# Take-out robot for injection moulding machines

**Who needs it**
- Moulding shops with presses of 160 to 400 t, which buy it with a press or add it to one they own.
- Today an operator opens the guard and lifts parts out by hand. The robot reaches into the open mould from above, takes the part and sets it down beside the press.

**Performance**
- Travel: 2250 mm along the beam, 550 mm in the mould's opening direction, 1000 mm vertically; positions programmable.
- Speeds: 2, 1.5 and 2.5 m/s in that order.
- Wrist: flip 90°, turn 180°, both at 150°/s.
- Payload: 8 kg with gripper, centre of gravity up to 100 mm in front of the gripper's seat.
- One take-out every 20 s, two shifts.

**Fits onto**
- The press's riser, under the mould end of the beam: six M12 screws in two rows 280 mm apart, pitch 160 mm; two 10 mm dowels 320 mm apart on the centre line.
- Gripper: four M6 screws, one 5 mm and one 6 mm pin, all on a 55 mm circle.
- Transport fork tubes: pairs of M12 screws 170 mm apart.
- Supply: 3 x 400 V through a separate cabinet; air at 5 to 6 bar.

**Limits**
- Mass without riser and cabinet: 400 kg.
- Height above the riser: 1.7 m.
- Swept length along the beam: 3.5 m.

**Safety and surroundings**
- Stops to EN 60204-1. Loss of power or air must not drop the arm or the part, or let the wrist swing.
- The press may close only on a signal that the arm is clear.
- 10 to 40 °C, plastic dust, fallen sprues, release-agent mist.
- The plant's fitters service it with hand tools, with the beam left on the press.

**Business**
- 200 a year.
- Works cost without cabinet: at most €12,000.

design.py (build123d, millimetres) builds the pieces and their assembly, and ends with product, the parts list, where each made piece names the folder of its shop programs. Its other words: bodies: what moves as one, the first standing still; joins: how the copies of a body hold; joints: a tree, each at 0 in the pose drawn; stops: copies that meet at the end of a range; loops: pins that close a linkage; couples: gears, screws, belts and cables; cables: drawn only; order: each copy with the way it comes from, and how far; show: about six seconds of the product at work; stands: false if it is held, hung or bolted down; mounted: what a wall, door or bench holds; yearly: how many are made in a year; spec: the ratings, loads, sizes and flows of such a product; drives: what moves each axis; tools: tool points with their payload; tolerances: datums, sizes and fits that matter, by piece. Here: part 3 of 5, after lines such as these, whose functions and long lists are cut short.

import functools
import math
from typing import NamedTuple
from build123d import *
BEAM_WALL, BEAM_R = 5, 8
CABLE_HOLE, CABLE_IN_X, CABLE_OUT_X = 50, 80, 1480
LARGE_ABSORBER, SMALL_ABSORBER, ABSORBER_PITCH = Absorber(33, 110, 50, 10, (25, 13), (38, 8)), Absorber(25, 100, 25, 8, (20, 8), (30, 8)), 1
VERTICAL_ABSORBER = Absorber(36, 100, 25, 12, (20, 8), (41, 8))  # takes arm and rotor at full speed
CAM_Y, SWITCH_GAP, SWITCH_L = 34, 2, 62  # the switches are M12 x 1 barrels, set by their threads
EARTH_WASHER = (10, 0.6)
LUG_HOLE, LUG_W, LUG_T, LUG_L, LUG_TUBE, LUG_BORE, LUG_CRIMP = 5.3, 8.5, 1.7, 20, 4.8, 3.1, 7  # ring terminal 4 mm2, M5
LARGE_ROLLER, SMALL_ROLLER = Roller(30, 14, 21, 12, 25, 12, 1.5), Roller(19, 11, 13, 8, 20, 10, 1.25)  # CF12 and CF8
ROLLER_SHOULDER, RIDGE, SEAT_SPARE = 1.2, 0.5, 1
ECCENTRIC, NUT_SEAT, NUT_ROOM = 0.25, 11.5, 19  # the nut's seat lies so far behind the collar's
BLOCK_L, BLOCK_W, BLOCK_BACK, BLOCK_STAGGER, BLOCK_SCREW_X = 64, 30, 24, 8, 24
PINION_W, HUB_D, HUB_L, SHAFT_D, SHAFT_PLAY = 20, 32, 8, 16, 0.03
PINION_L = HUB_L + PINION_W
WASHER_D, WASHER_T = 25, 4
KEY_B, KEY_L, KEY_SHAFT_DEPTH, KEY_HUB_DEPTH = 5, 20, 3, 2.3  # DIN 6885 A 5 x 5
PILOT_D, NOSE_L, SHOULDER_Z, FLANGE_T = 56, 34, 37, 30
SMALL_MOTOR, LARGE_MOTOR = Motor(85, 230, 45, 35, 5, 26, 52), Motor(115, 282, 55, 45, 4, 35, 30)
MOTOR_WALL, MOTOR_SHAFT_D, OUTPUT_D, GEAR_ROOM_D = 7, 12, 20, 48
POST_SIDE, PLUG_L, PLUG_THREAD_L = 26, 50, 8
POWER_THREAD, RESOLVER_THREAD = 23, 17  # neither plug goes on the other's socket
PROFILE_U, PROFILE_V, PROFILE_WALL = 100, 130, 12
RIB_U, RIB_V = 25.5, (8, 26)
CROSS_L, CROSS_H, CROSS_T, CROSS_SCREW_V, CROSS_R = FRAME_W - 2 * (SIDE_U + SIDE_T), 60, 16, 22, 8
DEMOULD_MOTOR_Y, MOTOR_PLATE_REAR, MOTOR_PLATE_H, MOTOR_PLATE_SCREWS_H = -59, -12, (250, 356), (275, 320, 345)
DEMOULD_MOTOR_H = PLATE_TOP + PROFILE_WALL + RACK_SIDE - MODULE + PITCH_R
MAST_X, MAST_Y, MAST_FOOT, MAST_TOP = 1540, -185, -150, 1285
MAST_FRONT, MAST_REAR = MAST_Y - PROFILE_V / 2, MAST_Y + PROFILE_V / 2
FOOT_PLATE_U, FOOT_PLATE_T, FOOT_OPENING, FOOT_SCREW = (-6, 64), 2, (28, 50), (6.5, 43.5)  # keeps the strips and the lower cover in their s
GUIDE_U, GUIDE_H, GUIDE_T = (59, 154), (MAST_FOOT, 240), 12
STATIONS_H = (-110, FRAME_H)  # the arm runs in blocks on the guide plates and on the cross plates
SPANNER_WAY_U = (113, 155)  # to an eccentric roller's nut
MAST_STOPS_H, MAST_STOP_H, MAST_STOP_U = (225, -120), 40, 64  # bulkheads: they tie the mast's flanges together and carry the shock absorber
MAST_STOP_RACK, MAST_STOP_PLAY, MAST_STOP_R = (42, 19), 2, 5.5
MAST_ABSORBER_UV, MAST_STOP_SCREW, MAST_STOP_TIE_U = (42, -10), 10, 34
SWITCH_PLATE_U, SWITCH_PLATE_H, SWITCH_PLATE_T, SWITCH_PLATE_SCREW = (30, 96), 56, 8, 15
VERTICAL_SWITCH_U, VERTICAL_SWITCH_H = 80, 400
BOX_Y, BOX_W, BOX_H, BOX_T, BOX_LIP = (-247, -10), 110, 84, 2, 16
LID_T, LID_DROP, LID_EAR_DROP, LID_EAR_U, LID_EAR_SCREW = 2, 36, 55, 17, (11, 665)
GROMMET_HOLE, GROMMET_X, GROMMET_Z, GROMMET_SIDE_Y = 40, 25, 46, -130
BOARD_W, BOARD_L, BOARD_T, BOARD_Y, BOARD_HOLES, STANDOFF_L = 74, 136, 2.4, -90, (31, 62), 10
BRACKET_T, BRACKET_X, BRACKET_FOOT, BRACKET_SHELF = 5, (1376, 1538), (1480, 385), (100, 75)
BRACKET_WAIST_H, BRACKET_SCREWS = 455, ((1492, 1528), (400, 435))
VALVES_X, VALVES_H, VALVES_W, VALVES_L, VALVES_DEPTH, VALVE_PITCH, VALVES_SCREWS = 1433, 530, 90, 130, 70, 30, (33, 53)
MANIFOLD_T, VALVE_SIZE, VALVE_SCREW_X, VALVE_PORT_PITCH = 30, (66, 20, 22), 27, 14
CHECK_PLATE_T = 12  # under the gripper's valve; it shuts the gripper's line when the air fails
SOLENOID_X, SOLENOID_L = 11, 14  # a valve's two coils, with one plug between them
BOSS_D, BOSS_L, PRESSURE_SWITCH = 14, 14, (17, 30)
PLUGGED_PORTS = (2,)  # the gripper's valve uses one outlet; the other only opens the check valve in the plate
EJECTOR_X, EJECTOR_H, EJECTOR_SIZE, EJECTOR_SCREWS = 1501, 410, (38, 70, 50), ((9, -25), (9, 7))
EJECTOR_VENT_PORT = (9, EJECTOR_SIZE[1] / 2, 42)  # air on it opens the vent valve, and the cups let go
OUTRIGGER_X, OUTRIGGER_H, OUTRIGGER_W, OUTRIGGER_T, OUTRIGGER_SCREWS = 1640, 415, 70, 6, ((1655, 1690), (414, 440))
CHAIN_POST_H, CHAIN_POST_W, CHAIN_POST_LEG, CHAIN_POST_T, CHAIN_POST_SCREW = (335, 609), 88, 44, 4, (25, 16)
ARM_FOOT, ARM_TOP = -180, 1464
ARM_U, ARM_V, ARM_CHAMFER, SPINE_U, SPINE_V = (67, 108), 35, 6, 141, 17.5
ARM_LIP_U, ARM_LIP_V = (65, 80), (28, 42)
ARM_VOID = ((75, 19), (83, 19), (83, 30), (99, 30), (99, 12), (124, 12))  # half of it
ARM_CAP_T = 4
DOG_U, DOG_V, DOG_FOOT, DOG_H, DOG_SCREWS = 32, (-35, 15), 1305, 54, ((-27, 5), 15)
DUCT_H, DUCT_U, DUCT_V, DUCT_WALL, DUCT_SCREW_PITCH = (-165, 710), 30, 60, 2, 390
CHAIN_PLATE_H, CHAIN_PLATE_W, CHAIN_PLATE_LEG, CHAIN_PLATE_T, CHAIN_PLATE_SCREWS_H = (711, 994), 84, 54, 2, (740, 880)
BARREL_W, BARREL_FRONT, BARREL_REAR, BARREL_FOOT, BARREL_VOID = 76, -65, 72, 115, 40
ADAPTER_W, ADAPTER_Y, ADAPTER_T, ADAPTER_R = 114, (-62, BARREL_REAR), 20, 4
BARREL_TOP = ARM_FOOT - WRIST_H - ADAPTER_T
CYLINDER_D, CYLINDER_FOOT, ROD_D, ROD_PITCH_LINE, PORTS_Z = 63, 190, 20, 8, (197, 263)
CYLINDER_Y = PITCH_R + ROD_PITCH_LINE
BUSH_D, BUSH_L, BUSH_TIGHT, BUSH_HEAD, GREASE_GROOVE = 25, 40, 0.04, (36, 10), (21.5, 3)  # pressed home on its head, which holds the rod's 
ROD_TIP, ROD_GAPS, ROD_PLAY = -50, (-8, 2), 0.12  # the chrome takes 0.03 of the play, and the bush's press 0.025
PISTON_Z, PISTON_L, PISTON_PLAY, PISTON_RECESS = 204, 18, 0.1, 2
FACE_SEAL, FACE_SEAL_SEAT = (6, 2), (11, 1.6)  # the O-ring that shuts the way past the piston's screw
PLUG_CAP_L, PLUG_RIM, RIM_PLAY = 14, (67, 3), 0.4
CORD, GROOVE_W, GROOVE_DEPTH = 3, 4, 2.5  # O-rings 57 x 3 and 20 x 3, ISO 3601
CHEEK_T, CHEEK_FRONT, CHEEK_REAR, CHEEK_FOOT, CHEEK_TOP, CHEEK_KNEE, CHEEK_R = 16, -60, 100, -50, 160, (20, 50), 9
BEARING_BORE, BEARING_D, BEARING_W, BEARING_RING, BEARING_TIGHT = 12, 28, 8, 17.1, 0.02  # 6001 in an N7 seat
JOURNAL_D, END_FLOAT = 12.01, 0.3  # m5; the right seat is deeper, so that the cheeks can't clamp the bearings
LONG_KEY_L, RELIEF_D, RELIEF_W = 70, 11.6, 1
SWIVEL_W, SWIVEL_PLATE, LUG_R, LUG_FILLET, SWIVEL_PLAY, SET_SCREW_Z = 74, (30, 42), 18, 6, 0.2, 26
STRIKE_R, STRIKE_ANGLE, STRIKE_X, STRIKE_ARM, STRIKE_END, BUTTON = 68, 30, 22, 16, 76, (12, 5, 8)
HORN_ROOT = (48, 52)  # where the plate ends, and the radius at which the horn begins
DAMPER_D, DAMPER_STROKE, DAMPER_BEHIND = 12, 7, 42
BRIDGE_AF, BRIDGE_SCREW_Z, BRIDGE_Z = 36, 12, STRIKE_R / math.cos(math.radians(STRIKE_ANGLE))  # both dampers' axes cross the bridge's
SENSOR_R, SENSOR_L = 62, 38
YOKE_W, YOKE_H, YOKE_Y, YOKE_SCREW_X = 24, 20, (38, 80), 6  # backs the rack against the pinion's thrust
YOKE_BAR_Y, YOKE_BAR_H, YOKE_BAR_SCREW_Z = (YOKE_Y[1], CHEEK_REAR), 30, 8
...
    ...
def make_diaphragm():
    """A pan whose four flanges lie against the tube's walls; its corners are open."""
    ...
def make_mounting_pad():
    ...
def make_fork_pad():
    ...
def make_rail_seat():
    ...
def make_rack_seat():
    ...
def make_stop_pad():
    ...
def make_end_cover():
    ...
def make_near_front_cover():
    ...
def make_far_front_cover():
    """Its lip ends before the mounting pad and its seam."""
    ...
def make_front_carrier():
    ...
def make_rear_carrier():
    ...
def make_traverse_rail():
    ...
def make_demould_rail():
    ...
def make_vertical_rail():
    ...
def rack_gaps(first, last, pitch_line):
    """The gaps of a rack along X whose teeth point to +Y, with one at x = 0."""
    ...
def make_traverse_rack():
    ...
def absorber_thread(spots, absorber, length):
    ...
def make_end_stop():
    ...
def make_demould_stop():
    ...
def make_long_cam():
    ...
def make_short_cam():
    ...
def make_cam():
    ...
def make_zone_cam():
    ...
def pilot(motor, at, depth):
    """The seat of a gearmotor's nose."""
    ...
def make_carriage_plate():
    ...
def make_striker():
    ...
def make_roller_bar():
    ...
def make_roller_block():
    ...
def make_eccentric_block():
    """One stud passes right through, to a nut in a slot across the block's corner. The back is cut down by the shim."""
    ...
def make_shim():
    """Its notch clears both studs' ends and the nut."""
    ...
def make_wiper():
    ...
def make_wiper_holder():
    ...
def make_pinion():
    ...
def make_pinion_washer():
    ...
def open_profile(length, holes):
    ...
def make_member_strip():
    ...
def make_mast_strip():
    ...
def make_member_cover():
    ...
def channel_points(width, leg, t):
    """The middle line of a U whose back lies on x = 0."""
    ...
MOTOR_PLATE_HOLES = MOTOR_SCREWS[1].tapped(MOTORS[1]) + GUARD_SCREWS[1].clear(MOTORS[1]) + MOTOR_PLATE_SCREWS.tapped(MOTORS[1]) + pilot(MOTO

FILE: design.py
def motor_plate_outline():
    with BuildSketch() as plate:
        between((DEMOULD_MOTOR_Y - MOTOR_PLATE_REAR, DEMOULD_MOTOR_Y - CROSS_BACK), [h - DEMOULD_MOTOR_H for h in MOTOR_PLATE_H])
        fillet(plate.vertices(), 3)
    return plate.sketch


def make_motor_plate():
    with BuildPart() as plate:
        extrude(motor_plate_outline(), amount=CROSS_T)
        drill(MOTOR_PLATE_HOLES)
    return plate.part


MAST_PILOT = [Bore(pilot(MOTORS[2], MAST_AT, 0)[0].spots, PILOT_D, RIB_U + 0.5, flat=True, fit=True)]
MAST_HOLES = ([bore for fixing in (FRONT_MAST_SCREWS, REAR_MAST_SCREWS, MAST_DOWELS, *GUIDE_SCREWS, SWITCH_PLATE_SCREWS, MOTOR_SCREWS[2]) for bore in fixing.tapped(MAST_AT, wall=PROFILE_WALL)]
              + [bore for fixing in (MAST_STOP_SCREWS, *MAST_STOP_TIES) for bore in fixing.clear(MAST_AT)]
              + LID_EAR_FIXING.tapped(MAST_AT) + FOOT_PLATE_SCREWS.tapped(MAST_AT) + threaded(under([EYE_AT], MAST_AT), 10, 17)
              + threaded(under(SWITCH_SEATS[3:4], MAST_AT), 12, PROFILE_WALL + 1, 1) + [Bore(under([SWITCH_PLATE_AT], MAST_AT), 13, PROFILE_WALL + 0.5)] + MAST_PILOT)


def make_mast():
    return open_profile(MAST_TOP - MAST_FOOT, MAST_HOLES)


FOOT_PLATE_HOLES = FOOT_PLATE_SCREWS.clear(FOOT_PLATE_AT)


def make_foot_plate():
    with BuildPart() as plate:
        with BuildSketch() as face:
            between(FOOT_PLATE_U, row(2, PROFILE_V))
            between((FOOT_OPENING[0], FOOT_PLATE_U[1]), row(2, 2 * FOOT_OPENING[1]), Mode.SUBTRACT)
            fillet(face.vertices(), 2)
        extrude(amount=FOOT_PLATE_T)
        drill(FOOT_PLATE_HOLES)
    return plate.part


GUIDE_PLATE_HOLES = [GUIDE_SCREWS[i].clear(at) + LOWER_BLOCK_SCREWS.clear(at, i) for i, at in enumerate(GUIDE_PLATES)]


def guide_plate(i):
    with BuildPart() as plate:
        with BuildSketch() as face:
            between(GUIDE_U, GUIDE_H)
            fillet(face.vertices(), 4)
            if i:
                with Locations((GUIDE_U[1], STATIONS_H[0] - BLOCK_STAGGER)):
                    SlotOverall(2 * (GUIDE_U[1] - SPANNER_WAY_U[0]), NUT_ROOM, mode=Mode.SUBTRACT)
        extrude(amount=GUIDE_T, dir=-Z * SIDES[i])
        drill(GUIDE_PLATE_HOLES[i])
    return plate.part


def make_front_guide_plate():
    return guide_plate(0)


def make_rear_guide_plate():
    return guide_plate(1)


MAST_STOP_HOLES = ([bore for fixing in (MAST_STOP_SCREWS, *MAST_STOP_TIES) for bore in fixing.tapped(MAST_STOPS[0], 0)]
                   + absorber_thread([(Vector(*MAST_ABSORBER_UV, MAST_STOP_H / 2), -Z)], VERTICAL_ABSORBER, MAST_STOP_H))


def mast_stop_outline():
    """It fills the mast from flange to flange, and leaves room for the rib and the rack."""
    inside, (rack_u, rack_v) = PROFILE_V / 2 - PROFILE_WALL, MAST_STOP_RACK
    with BuildSketch() as section:
        between((PROFILE_WALL, MAST_STOP_U), row(2, 2 * inside))
        between((rack_u, MAST_STOP_U), (rack_v, inside), Mode.SUBTRACT)
        between((PROFILE_WALL, RIB_U + MAST_STOP_PLAY), (RIB_V[0] - MAST_STOP_PLAY, RIB_V[1] + MAST_STOP_PLAY), Mode.SUBTRACT)
        fillet(section.vertices(), MAST_STOP_R)
    return section.sketch


def make_mast_stop():
    with BuildPart() as stop:
        extrude(mast_stop_outline(), amount=MAST_STOP_H / 2, both=True)
        drill(MAST_STOP_HOLES)
    return stop.part


SWITCH_PLATE_HOLES = SWITCH_PLATE_SCREWS.clear(SWITCH_PLATE_AT) + threaded(under(SWITCH_SEATS[4:5], SWITCH_PLATE_AT), 12, SWITCH_PLATE_T + 1, 1)


def make_switch_plate():
    with BuildPart() as plate:
        with BuildSketch() as face:
            between([u - VERTICAL_SWITCH_U for u in SWITCH_PLATE_U], row(2, SWITCH_PLATE_H))
            fillet(face.vertices(), 4)
        extrude(amount=SWITCH_PLATE_T)
        drill(SWITCH_PLATE_HOLES)
    return plate.part


VALVE_BRACKET_HOLES = BRACKET_FIXING.clear(BRACKET_AT) + VALVE_SCREWS.clear(BRACKET_AT) + BOX_SCREWS.tapped(BRACKET_AT)


def make_valve_bracket():
    t = BRACKET_T
    left, right, foot_x = (x - DEMOULD_CHAIN_X for x in (*BRACKET_X, BRACKET_FOOT[0]))
    foot, waist = BRACKET_FOOT[1] - BOX_FOOT, BRACKET_WAIST_H - BOX_FOOT
    with BuildPart() as bracket:
        with BuildSketch(Plane.XZ) as web:
            outline((foot_x, foot), (right, foot), (right, -5 * t), (left, -5 * t), (left, waist), (foot_x, waist))
            fillet(web.vertices().filter_by(lambda v: v.X > left + 1 or v.Y < waist + 1), 2 * t)
        extrude(amount=-t)
        with BuildSketch(Plane.YZ.offset(left)):
            add(folded([(t / 2, -10 * t), (t / 2, -t / 2), (BRACKET_SHELF[1], -t / 2)], t))
        extrude(amount=BRACKET_SHELF[0])
        drill(VALVE_BRACKET_HOLES)
    return bracket.part


JUNCTION_BOX_HOLES = (BOX_SCREWS.clear(BOX_AT) + LID_SCREWS.clinched(BOX_AT) + CHAIN_SCREWS["demould"][1].clinched(BOX_AT) + [Bore(under(BOX_GROMMETS, BOX_AT), GROMMET_HOLE, BOX_T + 0.5, flat=True)]
                      + [Bore(under([at * Rot(180, 0, 0) for at in STANDOFFS], BOX_AT), 4.2, BOX_T + 0.5)])


def make_junction_box():
    t, rear = BOX_T, extent(BOX_Y) / 2
    side = (BOX_W - t) / 2
    with BuildPart() as box:
        with BuildSketch(Plane.ZX.offset(-rear)):
            add(folded(mirrored([(BOX_H - t / 2, BOX_W / 2 - BOX_LIP), (BOX_H - t / 2, side), (t / 2, side)]), t))
        extrude(amount=2 * rear - 3 * t)
        with BuildSketch(Plane.YZ):
            add(folded([(rear - 6 * t, t / 2), (rear - t / 2, t / 2), (rear - t / 2, BOX_H - 0.5)], t))
        extrude(amount=BOX_W / 2 - 2.5 * t, both=True)
        drill(JUNCTION_BOX_HOLES)
    return box.part


BOX_LID_HOLES = LID_SCREWS.clear(LID_AT) + LID_EAR_FIXING.clear(LID_AT)


def make_box_lid():
    t, front = LID_T, MAST_FRONT - middle(BOX_Y)
    with BuildPart() as lid:
        with BuildSketch(Plane.YZ):
            add(folded([(extent(BOX_Y) / 2, t / 2), (front - t / 2, t / 2), (front - t / 2, -LID_DROP)], t))
        extrude(amount=BOX_W / 2, both=True)
        with BuildSketch(Plane.XZ.offset(-front)) as ear:
            between((BOX_W / 2, MAST_X + LID_EAR_U - DEMOULD_CHAIN_X), (-LID_EAR_DROP, -2 * t))
            fillet(ear.vertices().group_by(Axis.X)[-1], 3)
        extrude(amount=t)
        drill(BOX_LID_HOLES)
    return lid.part


def make_distribution_board():
    with BuildPart() as board:
        with BuildSketch():
            Rectangle(BOARD_W, BOARD_L)
            with Locations(*corners(*BOARD_HOLES)):
                Circle(3.2 / 2, mode=Mode.SUBTRACT)
        extrude(amount=BOARD_T)
    return board.part


OUTRIGGER_HOLES = OUTRIGGER_FIXING.clear(OUTRIGGER_AT) + CHAIN_POST_SCREWS.tapped(OUTRIGGER_AT, wall=OUTRIGGER_T)


def make_outrigger():
    t = OUTRIGGER_T
    knee = CHAIN_POST_X + CHAIN_POST_T + t / 2 - OUTRIGGER_X
    with BuildPart() as outrigger:
        with BuildSketch():
            add(folded([(0, t / 2), (knee, t / 2), (knee, MAST_Y - CHAIN_POST_W / 2 - CROSS_BACK)], t))
        extrude(amount=OUTRIGGER_W / 2, both=True)
        drill(OUTRIGGER_HOLES)
    return outrigger.part


def upright_channel(width, leg, t, length, holes):
    with BuildPart() as channel:
        with BuildSketch():
            add(folded(channel_points(width, leg, t), t))
        extrude(amount=length / 2, both=True)
        drill(holes)
    return channel.part


CHAIN_POST_HOLES = CHAIN_POST_SCREWS.clear(CHAIN_POST_AT) + CHAIN_SCREWS["vertical"][0].tapped(CHAIN_POST_AT)


def make_chain_post():
    return upright_channel(CHAIN_POST_W, CHAIN_POST_LEG, CHAIN_POST_T, extent(CHAIN_POST_H), CHAIN_POST_HOLES)


# ================================================================ arm
ARM_OUTLINE = mirrored([(ARM_U[0], ARM_V), (ARM_U[1] - ARM_CHAMFER, ARM_V), (ARM_U[1], ARM_V - ARM_CHAMFER), (ARM_U[1], SPINE_V), (SPINE_U, SPINE_V)])


def arm_section():
    with BuildSketch() as section:
        outline(*ARM_OUTLINE)
        between(ARM_LIP_U, ARM_LIP_V)
        with BuildSketch(mode=Mode.SUBTRACT) as void:
            outline(*mirrored(ARM_VOID))
            fillet(void.vertices(), 2)
    return section.sketch


ARM_HOLES = (VERTICAL_RAIL_SCREWS.tapped(ARM_AT) + VERTICAL_RACK_SCREWS.tapped(ARM_AT) + [bore for fixing in VERTICAL_CAM_SCREWS for bore in fixing.tapped(ARM_AT)]
             + ARM_CAP_SCREWS.tapped(ARM_AT) + DOG_FIXING.tapped(ARM_AT) + DUCT_SCREWS.tapped(ARM_AT) + CHAIN_PLATE_SCREWS.tapped(ARM_AT) + CHAIN_SCREWS["vertical"][1].tapped(ARM_AT) + ADAPTER_SCREWS.tapped(ARM_AT))


def make_arm():
    with BuildPart() as arm:
        extrude(arm_section(), amount=ARM_TOP - ARM_FOOT, dir=Z)
        drill(ARM_HOLES)
    return arm.part


ARM_CAP_HOLES = ARM_CAP_SCREWS.clear(ARM_CAP_AT)


def make_arm_cap():
    with BuildPart() as cap:
        with BuildSketch() as plate:
            between((ARM_U[0], SPINE_U), row(2, 2 * ARM_V))
            fillet(plate.vertices(), 3)
        extrude(amount=ARM_CAP_T)
        drill(ARM_CAP_HOLES)
    return cap.part


DOG_HOLES = DOG_FIXING.clear(DOG_AT)


def make_dog():
    with BuildPart() as dog:
        Box(extent(DOG_V), DOG_H, ARM_U[0] - DOG_U, align=ON)
        drill(DOG_HOLES)
    return dog.part


DUCT_HOLES = DUCT_SCREWS.access(DUCT_AT, 10.5, DUCT_U - DUCT_WALL, DUCT_WALL) + DUCT_SCREWS.clear(DUCT_AT)


def make_duct():
    with BuildPart() as duct:
        with BuildSketch():
            Rectangle(DUCT_U, DUCT_V)
            Rectangle(DUCT_U - 2 * DUCT_WALL, DUCT_V - 2 * DUCT_WALL, mode=Mode.SUBTRACT)
        extrude(amount=extent(DUCT_H) / 2, both=True)
        drill(DUCT_HOLES)
    return duct.part


CHAIN_PLATE_HOLES = CHAIN_PLATE_SCREWS.clear(CHAIN_PLATE_AT) + CHAIN_SCREWS["vertical"][1].clear(CHAIN_PLATE_AT, start=VERTICAL_CHAIN.floor)


def make_chain_plate():
    return upright_channel(CHAIN_PLATE_W, CHAIN_PLATE_LEG, CHAIN_PLATE_T, extent(CHAIN_PLATE_H), CHAIN_PLATE_HOLES)


# ================================================================ wrist
ADAPTER_HOLES = ADAPTER_SCREWS.clear(ADAPTER_AT) + BARREL_FIXING.clear(ADAPTER_AT) + SOCKET_SCREWS.tapped(ADAPTER_AT)


def adapter_outline():
    with BuildSketch() as plate:
        between(row(2, ADAPTER_W), ADAPTER_Y)
        fillet(plate.vertices(), ADAPTER_R)
    return plate.sketch


def make_wrist_adapter():
    with BuildPart() as adapter:
        extrude(adapter_outline(), amount=ADAPTER_T)
        drill(ADAPTER_HOLES)
    return adapter.part


def barrel_section():
    nose = BARREL_FRONT + BARREL_W / 2
    with BuildSketch() as section:
        between(row(2, BARREL_W), (nose, BARREL_REAR))
        fillet(section.vertices().group_by(Axis.Y)[-1], 3)
        with Locations((0, nose)):
            Circle(BARREL_W / 2)
            Circle(BARREL_VOID / 2, mode=Mode.SUBTRACT)
    return section.sketch


def down_the_cylinder(z):
    return [(Vector(0, CYLINDER_Y, z - BARREL_FOOT), -Z)]


BARREL_L = BARREL_TOP - BARREL_FOOT
BUSH_FLOOR = CYLINDER_FOOT - BUSH_L - 3
BARREL_HOLES = ([Bore(down_the_cylinder(BARREL_TOP), PLUG_RIM[0], PLUG_RIM[1], flat=True)]
                + fitted(down_the_cylinder(BARREL_TOP - PLUG_RIM[1]), CYLINDER_D, BARREL_TOP - PLUG_RIM[1] - CYLINDER_FOOT, flat=True)
                + [Bore(down_the_cylinder(CYLINDER_FOOT), BUSH_D, CYLINDER_FOOT - BUSH_FLOOR, flat=True, fit=True), Bore(down_the_cylinder(BUSH_FLOOR), ROD_D + 0.5, BUSH_FLOOR - BARREL_FOOT + 0.5, flat=True)]
                + BARREL_FIXING.tapped(BARREL_AT) + SPLITTER_SCREWS.tapped(BARREL_AT) + [bore for fixing in CHEEK_FIXINGS + CHEEK_PINS for bore in fixing.tapped(BARREL_AT)]
                + [Bore(under(RESTRICTORS, BARREL_AT), 4.2, BARREL_REAR - CYLINDER_Y - CYLINDER_D / 2 + 1, 5, PITCH[5], 6)])


def make_wrist_barrel():
    with BuildPart() as barrel:
        extrude(barrel_section(), amount=BARREL_L)
        drill(BARREL_HOLES)
    return barrel.part


BUSH_GROOVES = ((ROD_D + 2 * GROOVE_DEPTH, GROOVE_W, ROD_SEAL_Z - GROOVE_W / 2), (*GREASE_GROOVE, -BUSH_L / 4))  # for seal and grease: diameter, width, lower flank


def make_rod_bush():
    """The underside of its head lies on z = 0."""
    grooves = [make_ring(ROD_D, *groove) for groove in BUSH_GROOVES]
    with BuildPart() as bush:
        Cylinder((BUSH_D + BUSH_TIGHT) / 2, BUSH_L, align=UNDER)
        chamfer(bush.edges().group_by(Axis.Z)[0], LEAD_IN)
        Cylinder(BUSH_HEAD[0] / 2, BUSH_HEAD[1], align=ON)
        Hole(ROD_D / 2)
        for end in (0, -1):
            chamfer(bush.edges().filter_by(GeomType.CIRCLE).group_by(Axis.Z)[end].sort_by(SortBy.RADIUS)[0], LEAD_IN)
        add(grooves, mode=Mode.SUBTRACT)
    return bush.part


ROD_END = PISTON_Z + PISTON_RECESS
ROD_HOLES = PISTON_SCREW.tapped(ROD_AT)


def make_rack_rod():
    with BuildPart() as rod:
        with BuildSketch(Plane.YZ.offset(ROD_TIP)):
            Circle((ROD_D - ROD_PLAY) / 2)
        extrude(amount=ROD_END - ROD_TIP)
        chamfer(rod.edges().filter_by(GeomType.CIRCLE), LEAD_IN)
        extrude(rack_gaps(*ROD_GAPS, ROD_PITCH_LINE), amount=ROD_D / 2, both=True, mode=Mode.SUBTRACT)
        drill(ROD_HOLES)
    return rod.part


def seal_groove(z):
    with BuildPart() as ring:
        with BuildSketch(Plane.XY.offset(z)):
            Circle(CYLINDER_D / 2)
            Circle(CYLINDER_D / 2 - GROOVE_DEPTH, mode=Mode.SUBTRACT)
        extrude(amount=GROOVE_W / 2, both=True)
    return ring.part


def make_piston():
    groove = seal_groove(PISTON_L / 2)
    with BuildPart() as piston:
        Cylinder((CYLINDER_D - PISTON_PLAY) / 2, PISTON_L, align=ON)
        chamfer(piston.edges().filter_by(GeomType.CIRCLE), LEAD_IN)
        add(groove, mode=Mode.SUBTRACT)
        drill(PISTON_SCREW.clear(CYLINDER_AT * Pos(0, 0, PISTON_Z)) + [Bore([(Vector(), Z)], ROD_D, PISTON_RECESS, flat=True), Bore([(Z * PISTON_RECESS, Z)], *FACE_SEAL_SEAT, flat=True)])
    return piston.part


def make_cylinder_cap():
    groove = seal_groove(PLUG_GROOVE_Z)
    with BuildPart() as cap:
        Cylinder((CYLINDER_D - PISTON_PLAY) / 2, PLUG_CAP_L, align=ON)
        chamfer(cap.edges().group_by(Axis.Z)[0], LEAD_IN)
        with Locations((0, 0, PLUG_CAP_L)):
            Cylinder((PLUG_RIM[0] - RIM_PLAY) / 2, PLUG_RIM[1], align=UNDER)
        add(groove, mode=Mode.SUBTRACT)
    return cap.part


def cheek_outline():
    with BuildSketch() as cheek:
        outline((CHEEK_FRONT, CHEEK_FOOT), (CHEEK_REAR, CHEEK_FOOT), (CHEEK_REAR, CHEEK_KNEE[0]), (BARREL_REAR, CHEEK_KNEE[1]), (BARREL_REAR, CHEEK_TOP), (CHEEK_FRONT, CHEEK_TOP))
        fillet(cheek.vertices(), CHEEK_R)
    return cheek.sketch


def cheek_holes(i):
    at, inside = CHEEKS[i], [(Vector(), Z * SIDES[i])]
    return (fitted(inside, BEARING_D - BEARING_TIGHT, BEARING_W + i * END_FLOAT, flat=True) + [Bore(inside, BEARING_D - 5, BEARING_W + 3, flat=True)]
            + [bore for fixings in (CHEEK_FIXINGS, CHEEK_PINS, BRIDGE_SCREWS, YOKE_BAR_SCREWS) for bore in fixings[i].clear(at)]
            + (CLAMP_SCREWS.tapped(at) if i else threaded(under(WRIST_SENSORS, at), 8, CHEEK_T + 1, 1)))


def cheek(i):
    with BuildPart() as piece:
        extrude(cheek_outline(), amount=CHEEK_T, dir=Z * SIDES[i])
        drill(cheek_holes(i))
    return piece.part


def make_left_cheek():
    return cheek(0)


def make_right_cheek():
    return cheek(1)


BRIDGE_HOLES = [bore for fixing in BRIDGE_SCREWS for bore in fixing.tapped(BRIDGE_AT)] + threaded(under(DAMPERS, BRIDGE_AT), DAMPER_D, BRIDGE_AF + 1, 1)


def make_bridge():
    with BuildPart() as bridge:
        with BuildSketch():
            RegularPolygon(BRIDGE_AF / 2, 6, major_radius=False)
        extrude(amount=BARREL_W / 2, both=True)
        drill(BRIDGE_HOLES)
    return bridge.part


YOKE_BAR_HOLES = [bore for fixing in YOKE_BAR_SCREWS for bore in fixing.tapped(YOKE_BAR_AT)] + YOKE_SCREWS.clear(YOKE_BAR_AT)


def make_yoke_bar():
    with BuildPart() as bar:
        Box(BARREL_W, extent(YOKE_BAR_Y), YOKE_BAR_H)
        drill(YOKE_BAR_HOLES)
    return bar.part


YOKE_HOLES = YOKE_SCREWS.tapped(WRIST)


def yoke_outline():
    with BuildSketch() as section:
        between(row(2, YOKE_W), YOKE_Y)
        with Locations((0, CYLINDER_Y)):
            Circle(ROD_D / 2, mode=Mode.SUBTRACT)
    return section.sketch


def make_yoke():
    with BuildPart() as yoke:
        extrude(yoke_outline(), amount=YOKE_H / 2, both=True)
        drill(YOKE_HOLES)
    return yoke.part


PIVOT_L = BARREL_W + 2 * (BEARING_W + 1)


def keyway(length):
    """The closed keyway of a 16 mm shaft along Z, on its +X side."""
    with BuildPart() as slot:
        with BuildSketch(Plane(KEY_SEAT)):
            SlotOverall(length, KEY_B)
        extrude(amount=KEY_B)
    return slot.part


def make_pivot_shaft():
    slot, relief = keyway(LONG_KEY_L), make_ring(RELIEF_D, JOURNAL_D, RELIEF_W)
    with BuildPart() as shaft:
        Cylinder(JOURNAL_D / 2, PIVOT_L)
        chamfer(shaft.edges().filter_by(GeomType.CIRCLE), LEAD_IN)
        Cylinder((SHAFT_D - SHAFT_PLAY) / 2, BARREL_W)
        chamfer(shaft.edges().filter_by(GeomType.CIRCLE).group_by(SortBy.RADIUS)[-1], LEAD_IN)
        with Locations(*[facing(Z * s * BARREL_W / 2, Z * s) for s in SIDES]):
            add(relief, mode=Mode.SUBTRACT)
        add(slot, mode=Mode.SUBTRACT)
    return shaft.part

def swivel_outline():
    """X points to the tool. Tail and horn end behind their buttons, the horn on the plate's upper edge."""
    back = BUTTON[1] - DAMPER_STROKE / 2
    with BuildSketch() as section:
        Circle(LUG_R)
        between((0, SWIVEL_PLATE[0]), row(2, 2 * LUG_R))
        between(SWIVEL_PLATE, (-HORN_ROOT[0], TURN_W / 2))
        with Locations(Rot(0, 0, 180 + TAIL)):
            between((0, STRIKE_END), (-back - STRIKE_ARM, -back))
        with Locations(Rot(0, 0, 180 + HORN)):
            between((HORN_ROOT[1], STRIKE_END), (back, back + STRIKE_ARM))
        between((-STRIKE_END, 0), (-CHEEK_FOOT - 2, STRIKE_END), Mode.SUBTRACT)  # the tail stays inside the cheeks
        fillet(section.vertices().filter_by(lambda v: Vector(v).length < 2 * LUG_R and v.Y > 0 or abs(v.X - SWIVEL_PLATE[0]) + abs(v.Y + LUG_R) < 0.01), LUG_FILLET)
        fillet(section.vertices().filter_by(lambda v: Vector(v).length > STRIKE_END), 2)
    return section.sketch


SWIVEL_GAP = PINION_L + 2 * SWIVEL_PLAY
SWIVEL_HOLES = (fitted([(Z * SWIVEL_W / 2, -Z)], SHAFT_D, SWIVEL_W + 1) + TURN_SCREWS.tapped(PIVOT_AT) + threaded(under([SET_SCREW_SEAT]), 5, LUG_R - SHAFT_D / 2 + 1)
                + threaded(under(BUTTONS, PIVOT_AT), 6, STRIKE_ARM + 1))


def make_swivel():
    """Only the left lug keeps its tail, so that the right one passes the rack on its way in."""
    with BuildPart() as swivel:
        extrude(swivel_outline(), amount=SWIVEL_W / 2, both=True)
        with BuildSketch():
            between((-STRIKE_END, SWIVEL_PLATE[0]), row(2, 2 * STRIKE_END))
        extrude(amount=SWIVEL_GAP / 2, both=True, mode=Mode.SUBTRACT)
        with BuildSketch():
            between((-STRIKE_END, -LUG_R), row(2, 2 * STRIKE_END))
        extrude(amount=SWIVEL_W / 2, mode=Mode.SUBTRACT)
        drill(SWIVEL_HOLES)
        with BuildSketch():
            between((0, SHAFT_D / 2 + KEY_HUB_DEPTH), row(2, KEY_B))
        extrude(amount=SWIVEL_W / 2, both=True, mode=Mode.SUBTRACT)
    return swivel.part


def round_the_tool(angles):
    return [(Vector(TOOL_PCD / 2, 0, TOOL_T).rotate(Axis.Z, angle), -Z) for angle in angles]


TOOL_PLATE_HOLES = (TOOL_SCREWS.clear(TOOL_AT) + threaded(round_the_tool(range(45, 360, 90)), 6, TOOL_T + 1)
                    + [bore for angle, pin in zip((0, 180), TOOL_PINS) for bore in fitted(round_the_tool([angle]), pin, TOOL_T + 2)])


def make_tool_plate():
    with BuildPart() as plate:
        Cylinder(TOOL_D / 2, TOOL_T, align=ON)
        Hole(TURN_SPIGOT / 2)
        chamfer(plate.edges().filter_by(GeomType.CIRCLE), LEAD_IN)
        drill(TOOL_PLATE_HOLES)
    return plate.part


# ================================================================ bought parts
def hex_socket(key, top, depth):
    with BuildPart() as socket:
        with BuildSketch(Plane.XY.offset(top)):
            RegularPolygon(key / 2, 6, major_radius=False)
        extrude(amount=-depth)
    return socket.part


@functools.cache
def make_screw(name):
    standard, size = name.split()
    d, length = (int(v) for v in size.lstrip("M").split("x"))
    r, tip = d / 2, min(0.12 * d, 0.6)
    if standard == "ISO2338":
        return turned([(0, 0), (r - tip, 0), (r, tip), (r, length - tip), (r - tip, length), (0, length)])
    if standard == "ISO4762":
        across, key = CAP_HEAD[d]
        head = [(r, 0), (across / 2, 0), (across / 2, 0.9 * d), (0.45 * across, d)]
    elif standard == "ISO10642":
        key, head = BUTTON_HEAD[d][1], [(r, -0.62 * d), (1.12 * d, 0)]
    elif standard == "ISO4026":
        key, head = r, [(r, 0)]
    else:
        across, key, high = (*BUTTON_HEAD[d], 0.55 * d) if standard == "ISO7380" else (5.6, 2, 2.4)
        head = [(r, 0), (across / 2, 0), (across / 2, 0.15 * high)]
    domed = standard in ("ISO7380", "ISO7045")
    crown = (0.22 * across, high) if domed else head[-1]
    socket = hex_socket(key, crown[1], 0.35 * d if domed else 0.55 * d)
    with BuildPart() as screw:
        with BuildSketch(Plane.XZ):
            with BuildLine():
                Polyline(crown, (0, crown[1]), (0, -length), (r - tip, -length), (r, tip - length), *head)
                if domed:
                    RadiusArc(head[-1], crown, -0.55 * across)
            make_face()
        revolve(axis=Axis.Z)
        add(socket, mode=Mode.SUBTRACT)
    return screw.part


def make_cam_roller(roller):
    top = ROLLER_SHOULDER + roller.width
    socket = hex_socket(roller.stud / 2, top, 4)
    with BuildPart() as piece:
        with Locations((0, 0, ROLLER_SHOULDER)):
            Cylinder(roller.d / 2, roller.width, align=ON)
        chamfer(piece.edges().filter_by(GeomType.CIRCLE), 0.3)
        Cylinder(roller.collar / 2, ROLLER_SHOULDER, align=ON)
        Cylinder(roller.stud / 2, roller.stud_l, align=UNDER)
        chamfer(piece.edges().group_by(Axis.Z)[0], 0.6)
        add(socket, mode=Mode.SUBTRACT)
    return piece.part


def make_eccentric_roller():
    """Drawn at half its throw, where the offset lies along the rail; a key in the stud's end turns it."""
    top, end = ROLLER_SHOULDER + SMALL_ROLLER.width, -SMALL_ROLLER.stud_l
    socket = hex_socket(SMALL_ROLLER.stud / 2, end + 4, 4)
    with BuildPart() as piece:
        with Locations((ECCENTRIC, 0, top)):
            Cylinder(SMALL_ROLLER.d / 2, SMALL_ROLLER.width, align=UNDER)
        chamfer(piece.edges().filter_by(GeomType.CIRCLE), 0.3)
        Cylinder(SMALL_ROLLER.collar / 2, ROLLER_SHOULDER, align=ON)
        Cylinder(SMALL_ROLLER.stud / 2, SMALL_ROLLER.stud_l, align=UNDER)
        chamfer(piece.edges().group_by(Axis.Z)[0], 0.6)
        add(socket, mode=Mode.SUBTRACT)
    return piece.part


def make_absorber(absorber):
    """Its plunger is out, the button's face on z = 0."""
    (button, high), r, rod, front, rear = absorber.button, absorber.d / 2, absorber.rod / 2, -absorber.reach, -absorber.reach - absorber.body
    return turned([(0, 0), (button / 2 - 1, 0), (button / 2, -1), (button / 2, -high), (rod, -high), (rod, front), (r - 1, front), (r, front - 1), (r, rear + 1), (r - 1, rear), (0, rear)])


def make_rest_button():
    (across, high, stud_l), crown = BUTTON, 0.6
    with BuildPart() as button:
        with BuildSketch(Plane.XZ):
            with BuildLine():
                Polyline((0, high), (0, -stud_l), (3, -stud_l), (3, 0), (across / 2, 0), (across / 2, high - crown))
                TangentArc((0, high), (across / 2, high - crown), tangent=(1, 0))
            make_face()
        revolve(axis=Axis.Z)
        with BuildSketch():
            Rectangle(across, across)
            Rectangle(across, across - 2, mode=Mode.SUBTRACT)
        extrude(amount=high, mode=Mode.SUBTRACT)
    return button.part


def make_key(length):
    with BuildPart() as key:
        with BuildSketch():
            SlotOverall(length, KEY_B)
        extrude(amount=KEY_B)
        chamfer(key.edges().group_by(Axis.Z)[0] + key.edges().group_by(Axis.Z)[-1], 0.3)
    return key.part


def make_eye_bolt():
    with BuildPart() as bolt:  # DIN 580 M10
        Cylinder(5, 17, align=UNDER)
        Cylinder(12.5, 3.6, align=ON)
        with Locations((0, 0, 3.6)):
            Cone(12.25, 2.8, 4.4, align=ON)
        with Locations(Location((0, 0, 22.5), (90, 0, 0))):
            Torus(17.5, 5)
    return bolt.part


def make_grommet(hole, wall):
    """The panel's outer face lies on z = 0."""
    bore, rim, lip = hole / 2 - 4 + (wall > 2), hole / 2 + 4, 2.2
    return turned([(bore, lip), (rim - 1, lip), (rim, 0), (hole / 2, 0), (hole / 2, -wall), (rim, -wall), (rim - 1, -wall - lip), (bore, -wall - lip)])


def make_o_ring(bore, cord=CORD):
    with BuildPart() as ring:
        Torus((bore + cord) / 2, cord / 2)
    return ring.part


def make_ring(bore, outside, width, z=0):
    with BuildPart() as ring:
        with BuildSketch(Plane.XY.offset(z)):
            Circle(outside / 2)
            Circle(bore / 2, mode=Mode.SUBTRACT)
        extrude(amount=width)
    return ring.part


def make_locknut(d, key, high=4):
    with BuildPart() as nut:
        with BuildSketch():
            RegularPolygon(key / 2, 6, major_radius=False)
            Circle(d / 2, mode=Mode.SUBTRACT)
        extrude(amount=high)
    return nut.part


def make_roller_nut():
    nut = make_locknut(8, 13, 6.8)  # ISO 4032 M8
    chamfered = turned([(0, 0), (6.5, 0), (7.6, 0.8), (7.6, 6), (6.5, 6.8), (0, 6.8)])
    with BuildPart() as piece:
        add(nut)
        add(chamfered, mode=Mode.INTERSECT)
    return piece.part


def make_clinch_nut(d):
    """The sheet's far face lies on z = 0."""
    shank, body = CLINCH[d]
    return turned([(d / 2, -0.9), (shank / 2, -0.9), (shank / 2, 0), (body / 2, 0), (body / 2, 2), (d / 2, 2)])


LUG_MOUTH = Vector(LUG_L - LUG_W / 2, 0, LUG_TUBE / 2)


def make_earth_lug():
    with BuildPart() as lug:
        with BuildSketch():
            Circle(LUG_W / 2)
            between((0, LUG_MOUTH.X - LUG_CRIMP), row(2, LUG_W))
            Circle(LUG_HOLE / 2, mode=Mode.SUBTRACT)
        extrude(amount=LUG_T)
        with Locations(facing(LUG_MOUTH, X)):
            Cylinder(LUG_TUBE / 2, LUG_CRIMP, align=UNDER)
            Cylinder(LUG_BORE / 2, LUG_CRIMP - 1, align=UNDER, mode=Mode.SUBTRACT)
    return lug.part


def make_proximity_switch():
    """The sensing face lies on z = 0."""
    return turned([(0, 0), (5.5, 0), (6, 0.5), (6, SWITCH_L - 4), (4, SWITCH_L - 3), (3, SWITCH_L), (0, SWITCH_L)])


def barrel_with_nut(d, key, behind, ahead, nose):
    """A threaded barrel whose locknut seats on z = 0."""
    nut = make_locknut(d, key)
    with BuildPart() as piece:
        Cylinder(d / 2, behind, align=UNDER)
        Cylinder(d / 2, 7, align=ON)
        Cylinder(nose / 2, ahead, align=ON)
        add(nut)
    return piece.part


DAMPER_REACH = DAMPER_SPAN - (BRIDGE_AF + DAMPER_STROKE) / 2


def make_damper():
    """Set by its thread. Drawn pressed home on its stop collar, though the free one stands out by its stroke"""
    return barrel_with_nut(DAMPER_D, 14, DAMPER_BEHIND, DAMPER_REACH, 10)


def make_wrist_sensor():
    """Its face lies flush with the cheek's inside, 1 mm from the tail."""
    return barrel_with_nut(8, 13, CHEEK_T, SENSOR_L - CHEEK_T, 7)


RESTRICTOR_AXIS, RESTRICTOR_REACH, PILOT_PORTS = 12, 20, (12, 25)  # a branch of its inlet, and its pilot, stand opposite the inlet


def make_restrictor():
    """A restrictor with a check valve that opens only while the other port of the cylinder is fed."""
    with BuildPart() as valve:
        Cylinder(2.5, 4, align=UNDER)
        with BuildSketch():
            RegularPolygon(4, 6, major_radius=False)
        extrude(amount=5)
        with Locations((0, 0, 5)):
            Cylinder(6.5, 26, align=ON)
            Cylinder(3, 32, align=ON)
        with Locations(*[facing((0, 0, z), -X) for z in PILOT_PORTS]):
            Cylinder(4, RESTRICTOR_REACH, align=ON)
        with Locations(facing((0, 0, RESTRICTOR_AXIS), X)):
            Cylinder(5, RESTRICTOR_REACH, align=ON)
            Cylinder(1.5, RESTRICTOR_REACH, align=ON, mode=Mode.SUBTRACT)
        with Locations((0, 0, -4)):
            Cylinder(1.25, RESTRICTOR_AXIS + 5, align=ON, mode=Mode.SUBTRACT)
    return valve.part


def make_line_clamp():
    with BuildPart() as clamp:
        Box(*CLAMP_SIZE, align=ON)
        chamfer(clamp.edges().filter_by(Axis.Z), 1.5)
        for d, lane in CLAMP_LINES:
            with Locations(facing((0, lane, CLAMP_SIZE[2] / 2), X)):
                Cylinder(d / 2, CLAMP_SIZE[0], mode=Mode.SUBTRACT)
        drill(CLAMP_SCREWS.clear(CLAMPS[0], 0))
    return clamp.part


def motor_section(m):
    """A servo's square, relieved at the corners for its screws and their key."""
    with BuildSketch() as section:
        Rectangle(m.side, m.side)
        with Locations(*corners(m.side / 2, m.side / 2)):
            RectangleRounded(m.side - 2 * m.bolts + 13, m.side - 2 * m.bolts + 13, 5, mode=Mode.SUBTRACT)
    return section.sketch


def motor_pack(m):
    """From and to, along the axis, of the stator and the rotor's magnets."""
    return m.cover + m.brake + 8 - m.length, -FLANGE_T - 22


def motor_bore(m):
    return m.side - 2 * MOTOR_WALL - 4


def make_gearmotor_case(m):
    """The mounting face lies on z = 0, the nose points to +z."""
    body = m.length - m.cover - FLANGE_T
    with BuildPart() as case:
        with BuildSketch() as flange:
            Rectangle(m.side, m.side)
            chamfer(flange.vertices(), 3)
            with Locations(*corners(m.bolts, m.bolts)):
                Circle(CLEAR[6] / 2, mode=Mode.SUBTRACT)
        extrude(amount=-FLANGE_T)
        with BuildSketch(Plane.XY.offset(-FLANGE_T)):
            add(motor_section(m))
            for turn in (0, 90):
                with Locations(*[Rot(0, 0, turn) * Pos(s * m.side / 2, y) for s in SIDES for y in row(3, m.side / 6)]):
                    Rectangle(3, 3, mode=Mode.SUBTRACT)
        extrude(amount=-body)
        Cylinder((PILOT_D - 0.04) / 2, NOSE_L, align=ON)
        chamfer(case.edges().group_by(Axis.Z)[-1], 1)
        with Locations((0, 0, -FLANGE_T - 10)):
            Cylinder(motor_bore(m) / 2, body, align=UNDER, mode=Mode.SUBTRACT)
        with Locations((0, 0, 10)):
            Cylinder(GEAR_ROOM_D / 2, FLANGE_T + 8, align=UNDER, mode=Mode.SUBTRACT)
        Cylinder(OUTPUT_D / 2 + 0.03, NOSE_L, align=ON, mode=Mode.SUBTRACT)
        Cylinder(MOTOR_SHAFT_D / 2 + 0.03, m.length, align=UNDER, mode=Mode.SUBTRACT)
    return case.part


def make_gearmotor_cover(m):
    post = (0, m.side / 2, m.cover / 2 - m.length)
    with BuildPart() as cover:
        with BuildSketch(Plane.XY.offset(-m.length)):
            add(motor_section(m))
        extrude(amount=m.cover)
        chamfer(cover.edges().group_by(Axis.Z)[0] + cover.edges().group_by(Axis.Z)[-1], 1)
        with Locations(facing(post, Y)):
            Box(POST_SIDE, POST_SIDE, m.post + POST_SIDE / 2 + 1, align=ON)
        for s, thread_d in zip(SIDES, (POWER_THREAD, RESOLVER_THREAD)):
            with Locations(facing(Vector(post) + Y * m.post, Z * s)):
                Cylinder(thread_d / 2, POST_SIDE / 2 + PLUG_THREAD_L, align=ON)
        with Locations((0, 0, 4 - m.length)):
            Cylinder(motor_bore(m) / 2, m.cover - 14, align=ON, mode=Mode.SUBTRACT)
            Cylinder(MOTOR_SHAFT_D / 2 + 0.03, m.cover, align=ON, mode=Mode.SUBTRACT)
    return cover.part


def make_gearmotor_stator(m):
    return make_ring(m.side / 2 + 1, motor_bore(m), extent(motor_pack(m)), motor_pack(m)[0])


def make_gearmotor_resolver(m):
    return make_ring(MOTOR_SHAFT_D + 1, 37, 16, m.cover - m.length - 26)


def make_gearmotor_brake(m):
    return make_ring(MOTOR_SHAFT_D + 7, motor_bore(m), m.brake, m.cover - m.length)


def make_gearmotor_rotor(m):
    r, (back, front), rear, wall = MOTOR_SHAFT_D / 2, motor_pack(m), m.cover - m.length + 0.1, -FLANGE_T - 10.1
    return turned([(0, 10 - m.length), (r, 10 - m.length), (r, rear), (r + 3, rear), (r + 3, back), (m.side / 4, back), (m.side / 4, front), (r + 3, front), (r + 3, wall), (r, wall), (r, -14), (0, -14)])


def make_gearmotor_output():
    end, slot = SHOULDER_Z + PINION_L - WASHER_T - 0.5, keyway(KEY_L)
    r, room = (SHAFT_D - SHAFT_PLAY) / 2, GEAR_ROOM_D / 2 - 0.5
    blank = turned([(0, -13), (8, -13), (8, -27.9), (room, -27.9), (room, 9.9), (OUTPUT_D / 2, 9.9), (OUTPUT_D / 2, SHOULDER_Z), (r, SHOULDER_Z), (r, end - LEAD_IN), (r - LEAD_IN, end), (0, end)])
    with BuildPart() as shaft:
        add(blank)
        with Locations((0, 0, KEY_Z)):
            add(slot, mode=Mode.SUBTRACT)
        drill(PINION_SCREWS[0].tapped(MOTORS[0]))
    return shaft.part


def make_round_plug(thread):
    r, deep = thread / 2 + 1.5, PLUG_THREAD_L
    return turned([(thread / 2, 0), (r + 1, 0), (r + 1, 16), (r - 2, 17), (r - 2, 22), (r, 23), (r, 38), (r - 4, 41), (r - 4, PLUG_L), (0, PLUG_L), (0, deep + 0.5), (thread / 2, deep + 0.5)])


def make_cabinet_plug(coded):
    """Power and signal plug have the same hood, but other inserts, and their coding pins on opposite sides."""
    length, width, high = CABINET_PLUG
    with BuildPart() as plug:
        with BuildSketch(Plane.XZ):
            outline((-length / 2, -high / 2), (length / 2, -high / 2), (length / 2, high / 2 - 16), (length / 2 - 20, high / 2), (-length / 2, high / 2))
        extrude(amount=width / 2, both=True)
        fillet(plug.edges(), 4)
        with Locations(facing(PLUG_GLAND, X)):
            Cylinder(17, GLAND_L, align=UNDER)
        with Locations(*[frame((x, 0, 8 - high / 2), X, Y) for x in row(2, length / 2)]):
            Cylinder(3, width + 8)
        with Locations((0, 0, -high / 2)):
            Box(length - 16, width - 12, 8, align=ON, mode=Mode.SUBTRACT)
        with Locations(*[(x, coded * (width / 2 - 10), -high / 2) for x in row(2, length - 27)]):
            Cylinder(2, 8, align=ON)
    return plug.part


MANIFOLD_HOLES = VALVE_SCREWS.tapped(VALVES_AT) + SOLENOID_SCREWS.tapped(VALVES_AT) + CHECK_PLATE_SCREWS.tapped(VALVES_AT) + threaded(under(BOSSES[:1]), 10, 8, 1)


def make_valve_manifold():
    with BuildPart() as manifold:
        Box(VALVES_W, VALVES_L, MANIFOLD_T, align=ON)
        with Locations(*[(s * (VALVES_W - 10) / 2, 0) for s in SIDES]):
            Box(10, VALVES_L, VALVES_DEPTH, align=ON)
        with Locations(*[(0, y) for y in row(5, VALVE_PITCH)]):
            Box(VALVES_W, VALVE_PITCH - VALVE_SIZE[1] - 1, VALVES_DEPTH - 4, align=ON)
        with Locations(*BOSSES):
            Cylinder(BOSS_D / 2, BOSS_L, align=UNDER)
        for i, port in enumerate(VALVE_PORTS):
            with Locations(facing(port, X)):
                Cylinder(5.5, 2 if i in PLUGGED_PORTS else 10, align=ON)
        drill(MANIFOLD_HOLES)
    return manifold.part


def make_solenoid_valve():
    with BuildPart() as valve:
        Box(*VALVE_SIZE, align=ON)
        with Locations(*[(s * SOLENOID_X, 0, VALVE_SIZE[2]) for s in SIDES]):
            Cylinder(9, SOLENOID_L, align=ON)
        with Locations((0, 0, VALVE_SIZE[2])):
            Box(2 * SOLENOID_X, 10, SOLENOID_L, align=ON)
        drill(SOLENOID_SCREWS.clear(SOLENOID_VALVES[0], 0))
    return valve.part


def make_check_plate():
    with BuildPart() as plate:
        Box(*VALVE_SIZE[:2], CHECK_PLATE_T, align=ON)
        drill(CHECK_PLATE_SCREWS.clear(CHECK_PLATE_AT, start=VALVE_SIZE[2]))
    return plate.part


def make_pressure_switch():
    key, length = PRESSURE_SWITCH
    with BuildPart() as switch:
        Cylinder(5, 8, align=UNDER)
        with BuildSketch():
            RegularPolygon(key / 2, 6, major_radius=False)
        extrude(amount=10)
        Cylinder(key / 2 - 0.5, length, align=ON)
    return switch.part


def make_ejector():
    with BuildPart() as ejector:
        Box(*EJECTOR_SIZE, align=ON)
        chamfer(ejector.edges().filter_by(Axis.Y).group_by(Axis.Z)[-1], 3)
        with Locations(facing((-8, -EJECTOR_SIZE[1] / 2, 32), -Y)):
            Cylinder(8, 24, align=ON)
        with Locations(*[facing((-8, EJECTOR_SIZE[1] / 2, z), Y) for z in (12, 36)], facing(EJECTOR_VENT_PORT, Y)):
            Cylinder(5.5, 8, align=ON)
        drill(EJECTOR_FIXING.clear(EJECTOR_AT))
    return ejector.part


def make_splitter():
    with BuildPart() as splitter:
        with BuildSketch():
            RectangleRounded(*SPLITTER_SIZE[:2], 6)
        extrude(amount=SPLITTER_SIZE[2])
        with Locations(*[facing((x, SPLITTER_SIZE[1] / 2, SPLITTER_SIZE[2] / 2), Y) for x in row(5, SPLITTER_PITCH)]):
            Cylinder(5, 8, align=ON)
        drill(SPLITTER_SCREWS.clear(SPLITTER_AT))
    return splitter.part


SOCKET_NOSE = Pos(0, 0, 16) * Rot(90 - SOCKET_TILT, 0, 0)


def make_tool_socket():
    with BuildPart() as socket:
        Box(2 * SOCKET_SCREW + 12, ADAPTER_T, 4, align=ON)
        Box(20, ADAPTER_T, 22, align=ON)
        with Locations(SOCKET_NOSE):
            Cylinder(12, 50, align=ON)
            with Locations((0, 0, 50)):
                Cylinder(9.5, 10, align=UNDER, mode=Mode.SUBTRACT)
        drill(SOCKET_SCREWS.clear(SOCKET_AT))
    return socket.part


TURN_PORTS = [(TURN_W / 2, 44, z) for z in (27, 38)]  # on its right side, clear of the cheek
TURN_LEAD, TURN_BEARING = (TURN_W / 2, 31, 35), TURN_FACE - TURN_FLANGE[1]


def make_turn_unit_body():
    """The vane's chamber lies behind the table's crossed-roller bearing; the head holds the ports and both shock absorbers."""
    with BuildPart() as body:
        with BuildSketch():
            RectangleRounded(TURN_W, TURN_W, 3)
        extrude(amount=TURN_L)
        with BuildSketch(Plane.XY.offset(TURN_HEAD[1])) as head:
            between(row(2, TURN_W), (0, TURN_HEAD[0]))
            fillet(head.vertices().group_by(Axis.Y)[-1], 3)
        extrude(amount=TURN_L - TURN_HEAD[1])
        with Locations(*[facing(port, X) for port in TURN_PORTS]):
            Cylinder(5, 10, align=ON)
        with Locations(*[facing((x, TURN_HEAD[0], TURN_L - 10), Y) for x in row(2, TURN_W / 2)]):
            Cylinder(7, 4, align=ON)
            Cylinder(5, 12, align=ON)
        with Locations((0, 0, TURN_BEARING - 0.1)):
            Cylinder(TURN_FLANGE[0] / 2 + 0.03, TURN_L, align=ON, mode=Mode.SUBTRACT)
        with Locations((0, 0, 2)):
            Cylinder(7.03, TURN_L, align=ON, mode=Mode.SUBTRACT)
        with Locations((0, 0, VANE_Z[0])):
            Cylinder(VANE_R, extent(VANE_Z), align=ON, mode=Mode.SUBTRACT)
        drill(TURN_SCREWS.clear(TURN_AT))
    return body.part


def make_turn_unit_rotor():
    with BuildPart() as rotor:
        with Locations((0, 0, 2.1)):
            Cylinder(7, TURN_BEARING, align=ON)
        with BuildSketch(Plane.XY.offset(VANE_Z[0] + 0.1)):
            Circle(VANE_HUB)
            between((0, VANE_R - 0.3), row(2, 5))
        extrude(amount=extent(VANE_Z) - 0.2)
        with Locations((0, 0, TURN_FACE)):
            Cylinder(TURN_FLANGE[0] / 2, TURN_FLANGE[1], align=UNDER)
            Cylinder(TURN_SPIGOT / 2 - 0.02, 3, align=ON)
        drill(TOOL_SCREWS.tapped(TURN_AT))
    return rotor.part


def make_chain_link(chain, end=False):
    """Pivots at x = 0 and x = pitch, about Z. The outer cheeks hold the pins of the link before; an end link has a floor in place of crossbars."""
    p, r, t = chain.pitch, chain.high / 2, chain.cheek
    horn, pin, inside = 0.4 * r, r / 4, chain.inside
    with BuildPart() as link:
        for centre, other, z in ((0, p, chain.wide / 2 - t), (p, 0, inside)):
            with BuildSketch(Plane.XY.offset(z)):
                between((centre, other + math.copysign(horn, centre - other)), (-r, r))
                with Locations((other, 0)):
                    Circle(r + 0.3, mode=Mode.SUBTRACT)
                with Locations((centre, 0)):
                    Circle(r)
            extrude(amount=t)
        with BuildSketch(Plane.XY.offset(inside + t)):
            between((horn, p - horn), (-r, r))
            with Locations((0, 0), (p, 0)):
                Circle(r + 0.3, mode=Mode.SUBTRACT)
        extrude(amount=CHAIN_PLAY)
        with Locations((p, 0, inside + t)):
            Cylinder(pin, t, align=ON)
        Cylinder(pin + CHAIN_PLAY / 2, chain.wide, mode=Mode.SUBTRACT)
        mirror(about=Plane.XY)
        with BuildSketch():
            if end:
                between((0.28 * p, 0.72 * p), (-chain.stand, chain.floor - chain.stand))
            else:
                for s in SIDES:
                    between(((p - chain.bar) / 2, (p + chain.bar) / 2), (s * (r - CHAIN_INSET - t - 0.5), s * (r - CHAIN_INSET)))
        extrude(amount=inside - CHAIN_PLAY, both=True)
        with BuildSketch():
            for s in SIDES[:1] if end else SIDES:
                between((p / 2 - r / 5, p / 2 + r / 5), (s * (r - CHAIN_INSET - t - 0.5), s * (r - CHAIN_INSET)))
        extrude(amount=inside + t / 2, both=True)
        if end:
            drill(CHAIN_SCREWS[chain.name][0].clear(LINKS[chain.name][0], through=chain.floor))
            with Locations((chain.relief, 0, 0)):
                Cylinder(RELIEF_PEG / 2, 2 * (inside + t), mode=Mode.SUBTRACT)
    return link.part


def make_strain_relief(chain):
    """A slit rubber block, pegged into an end link's cheeks; its bores are drawn as the lines stretch them."""
    with BuildPart() as block:
        Box(RELIEF_BLOCK_L, 2 * (chain.stand - chain.floor - RELIEF_LIFT), 2 * chain.inside)
        Cylinder(RELIEF_PEG / 2, 2 * chain.inside + 1.5 * chain.cheek)
        for d, lane in zip(chain.lines, chain.lanes):
            with Locations(facing(Z * lane, X)):
                Cylinder(d / 2, RELIEF_BLOCK_L, mode=Mode.SUBTRACT)
    return block.part


# ================================================================ assembly
if __name__ == "__main__":
    end_cover, traverse_rail, end_stop, striker = make_end_cover(), make_traverse_rail(), make_end_stop(), make_striker()
    diaphragm, fork_pad, rail_seat, stop_pad, long_cam, short_cam = make_diaphragm(), make_fork_pad(), make_rail_seat(), make_stop_pad(), make_long_cam(), make_short_cam()
    roller_bar, roller_block, eccentric_block, shim, wiper, wiper_holder = make_roller_bar(), make_roller_block(), make_eccentric_block(), make_shim(), make_wiper(), make_wiper_holder()
    pinion, pinion_washer, demould_rail, vertical_rail = make_pinion(), make_pinion_washer(), make_demould_rail(), make_vertical_rail()
    member_strip, mast_strip, member_cover, mast_stop = make_member_strip(), make_mast_strip(), make_member_cover(), make_mast_stop()
    large_roller, small_roller, eccentric_roller, roller_nut = make_cam_roller(LARGE_ROLLER), make_cam_roller(SMALL_ROLLER), make_eccentric_roller(), make_roller_nut()
    large_absorber, small_absorber, vertical_absorber = make_absorber(LARGE_ABSORBER), make_absorber(SMALL_ABSORBER), make_absorber(VERTICAL_ABSORBER)
    large_absorber_nut, small_absorber_nut, vertical_absorber_nut = (make_locknut(absorber.d, *absorber.nut) for absorber in (LARGE_ABSORBER, SMALL_ABSORBER, VERTICAL_ABSORBER))
    beam_grommet, box_grommet, key = make_grommet(CABLE_HOLE, BEAM_WALL), make_grommet(GROMMET_HOLE, BOX_T), make_key(KEY_L)
    motor_plug, resolver_plug = make_round_plug(POWER_THREAD), make_round_plug(RESOLVER_THREAD)
    switch, locknut, standoff, valve = make_proximity_switch(), make_locknut(12, 17), make_ring(3, 4.2, STANDOFF_L), make_solenoid_valve()
    case, cover, stator, brake = make_gearmotor_case(SMALL_MOTOR), make_gearmotor_cover(SMALL_MOTOR), make_gearmotor_stator(SMALL_MOTOR), make_gearmotor_brake(SMALL_MOTOR)
    resolver, rotor, output = make_gearmotor_resolver(SMALL_MOTOR), make_gearmotor_rotor(SMALL_MOTOR), make_gearmotor_output()
    piston_ring, restrictor, damper, wrist_sensor = make_o_ring(CYLINDER_D - 2 * CORD), make_restrictor(), make_damper(), make_wrist_sensor()
    rest_button, line_clamp = make_rest_button(), make_line_clamp()
    inner_ring, outer_ring = make_ring(BEARING_BORE, BEARING_RING, BEARING_W), make_ring(BEARING_RING + 0.1, BEARING_D, BEARING_W)
    link, end_link = ({chain.name: make_chain_link(chain, end) for chain in CHAINS} for end in (False, True))
    relief = {chain.name: make_strain_relief(chain) for chain in CHAINS}
    hood_nut, box_nut, earth_lug, earth_washer = make_clinch_nut(5), make_clinch_nut(4), make_earth_lug(), make_ring(LUG_HOLE, *EARTH_WASHER)

    assembly = Compound(children=[
        BEAM_AT * make_beam(),  # Beam-1
        PAD_AT * make_mounting_pad(),  # Mounting pad-1
        *[at * diaphragm for at in DIAPHRAGMS],  # Diaphragm
        *[at * fork_pad for at in FORK_PADS],  # Fork pad
        *[at * rail_seat for at in RAIL_SEATS],  # Rail seat
        RACK_SEAT_AT * make_rack_seat(),  # Rack seat-1
        *[at * stop_pad for at in STOP_PADS],  # Stop pad
        *[at * end_cover for at in END_COVERS],  # End cover
        FRONT_COVERS[0] * make_near_front_cover(),  # Near front cover-1
        FRONT_COVERS[1] * make_far_front_cover(),  # Far front cover-1
        CARRIERS[0] * make_front_carrier(),  # Front carrier-1
        CARRIERS[1] * make_rear_carrier(),  # Rear carrier-1
        *[at * traverse_rail for at in TRAVERSE_RAILS],  # Traverse rail
        TRAVERSE_RACK_AT * make_traverse_rack(),  # Traverse rack-1
        *[at * end_stop for at in END_STOPS],  # End stop
        *[at * large_absorber for at in TRAVERSE_ABSORBERS],  # Large absorber
        *[at * STOP_NUT_SEAT * large_absorber_nut for at in END_STOPS],  # Large absorber nut
        *[at * small_absorber for at in ABSORBERS[:2]],  # Small absorber
        *[at * vertical_absorber for at in ABSORBERS[2:]],  # Vertical absorber
        *[at * small_absorber_nut for at in ABSORBER_NUTS[:2]],  # Small absorber nut
        *[at * vertical_absorber_nut for at in ABSORBER_NUTS[2:]],  # Vertical absorber nut
        *[at * long_cam for at in TRAVERSE_CAMS + VERTICAL_CAMS[:1]],  # Long cam
        *[at * short_cam for at in DEMOULD_CAMS + VERTICAL_CAMS[1:]],  # Short cam
        ARM_UP_CAM_AT * make_cam(),  # Cam-1
        ZONE_CAM_AT * make_zone_cam(),  # Zone cam-1
        *[at * beam_grommet for at in BEAM_GROMMETS],  # Beam grommet
        CABINET_PLUGS[0] * make_cabinet_plug(-1),  # Cabinet plug-1
        CABINET_PLUGS[1] * make_cabinet_plug(1),  # Signal plug-1
        *[at * earth_lug for at in EARTH_LUGS],  # Earth lug

        *[at * Pos(0, 0, LUG_T) * earth_washer for at in EARTH_LUGS],  # Earth washer

        PLATE_AT * make_carriage_plate(),  # Carriage plate-1
        *[at * striker for at in STRIKERS],  # Striker
        DEMOULD_STOP_AT * make_demould_stop(),  # Demould stop-1
        *[at * roller_bar for at in ROLLER_BARS],  # Roller bar
        *[at * seat * large_roller for at in ROLLER_BARS for seat in BAR_SEATS],  # Large roller
        *[at * wiper for at in WIPERS],  # Wiper
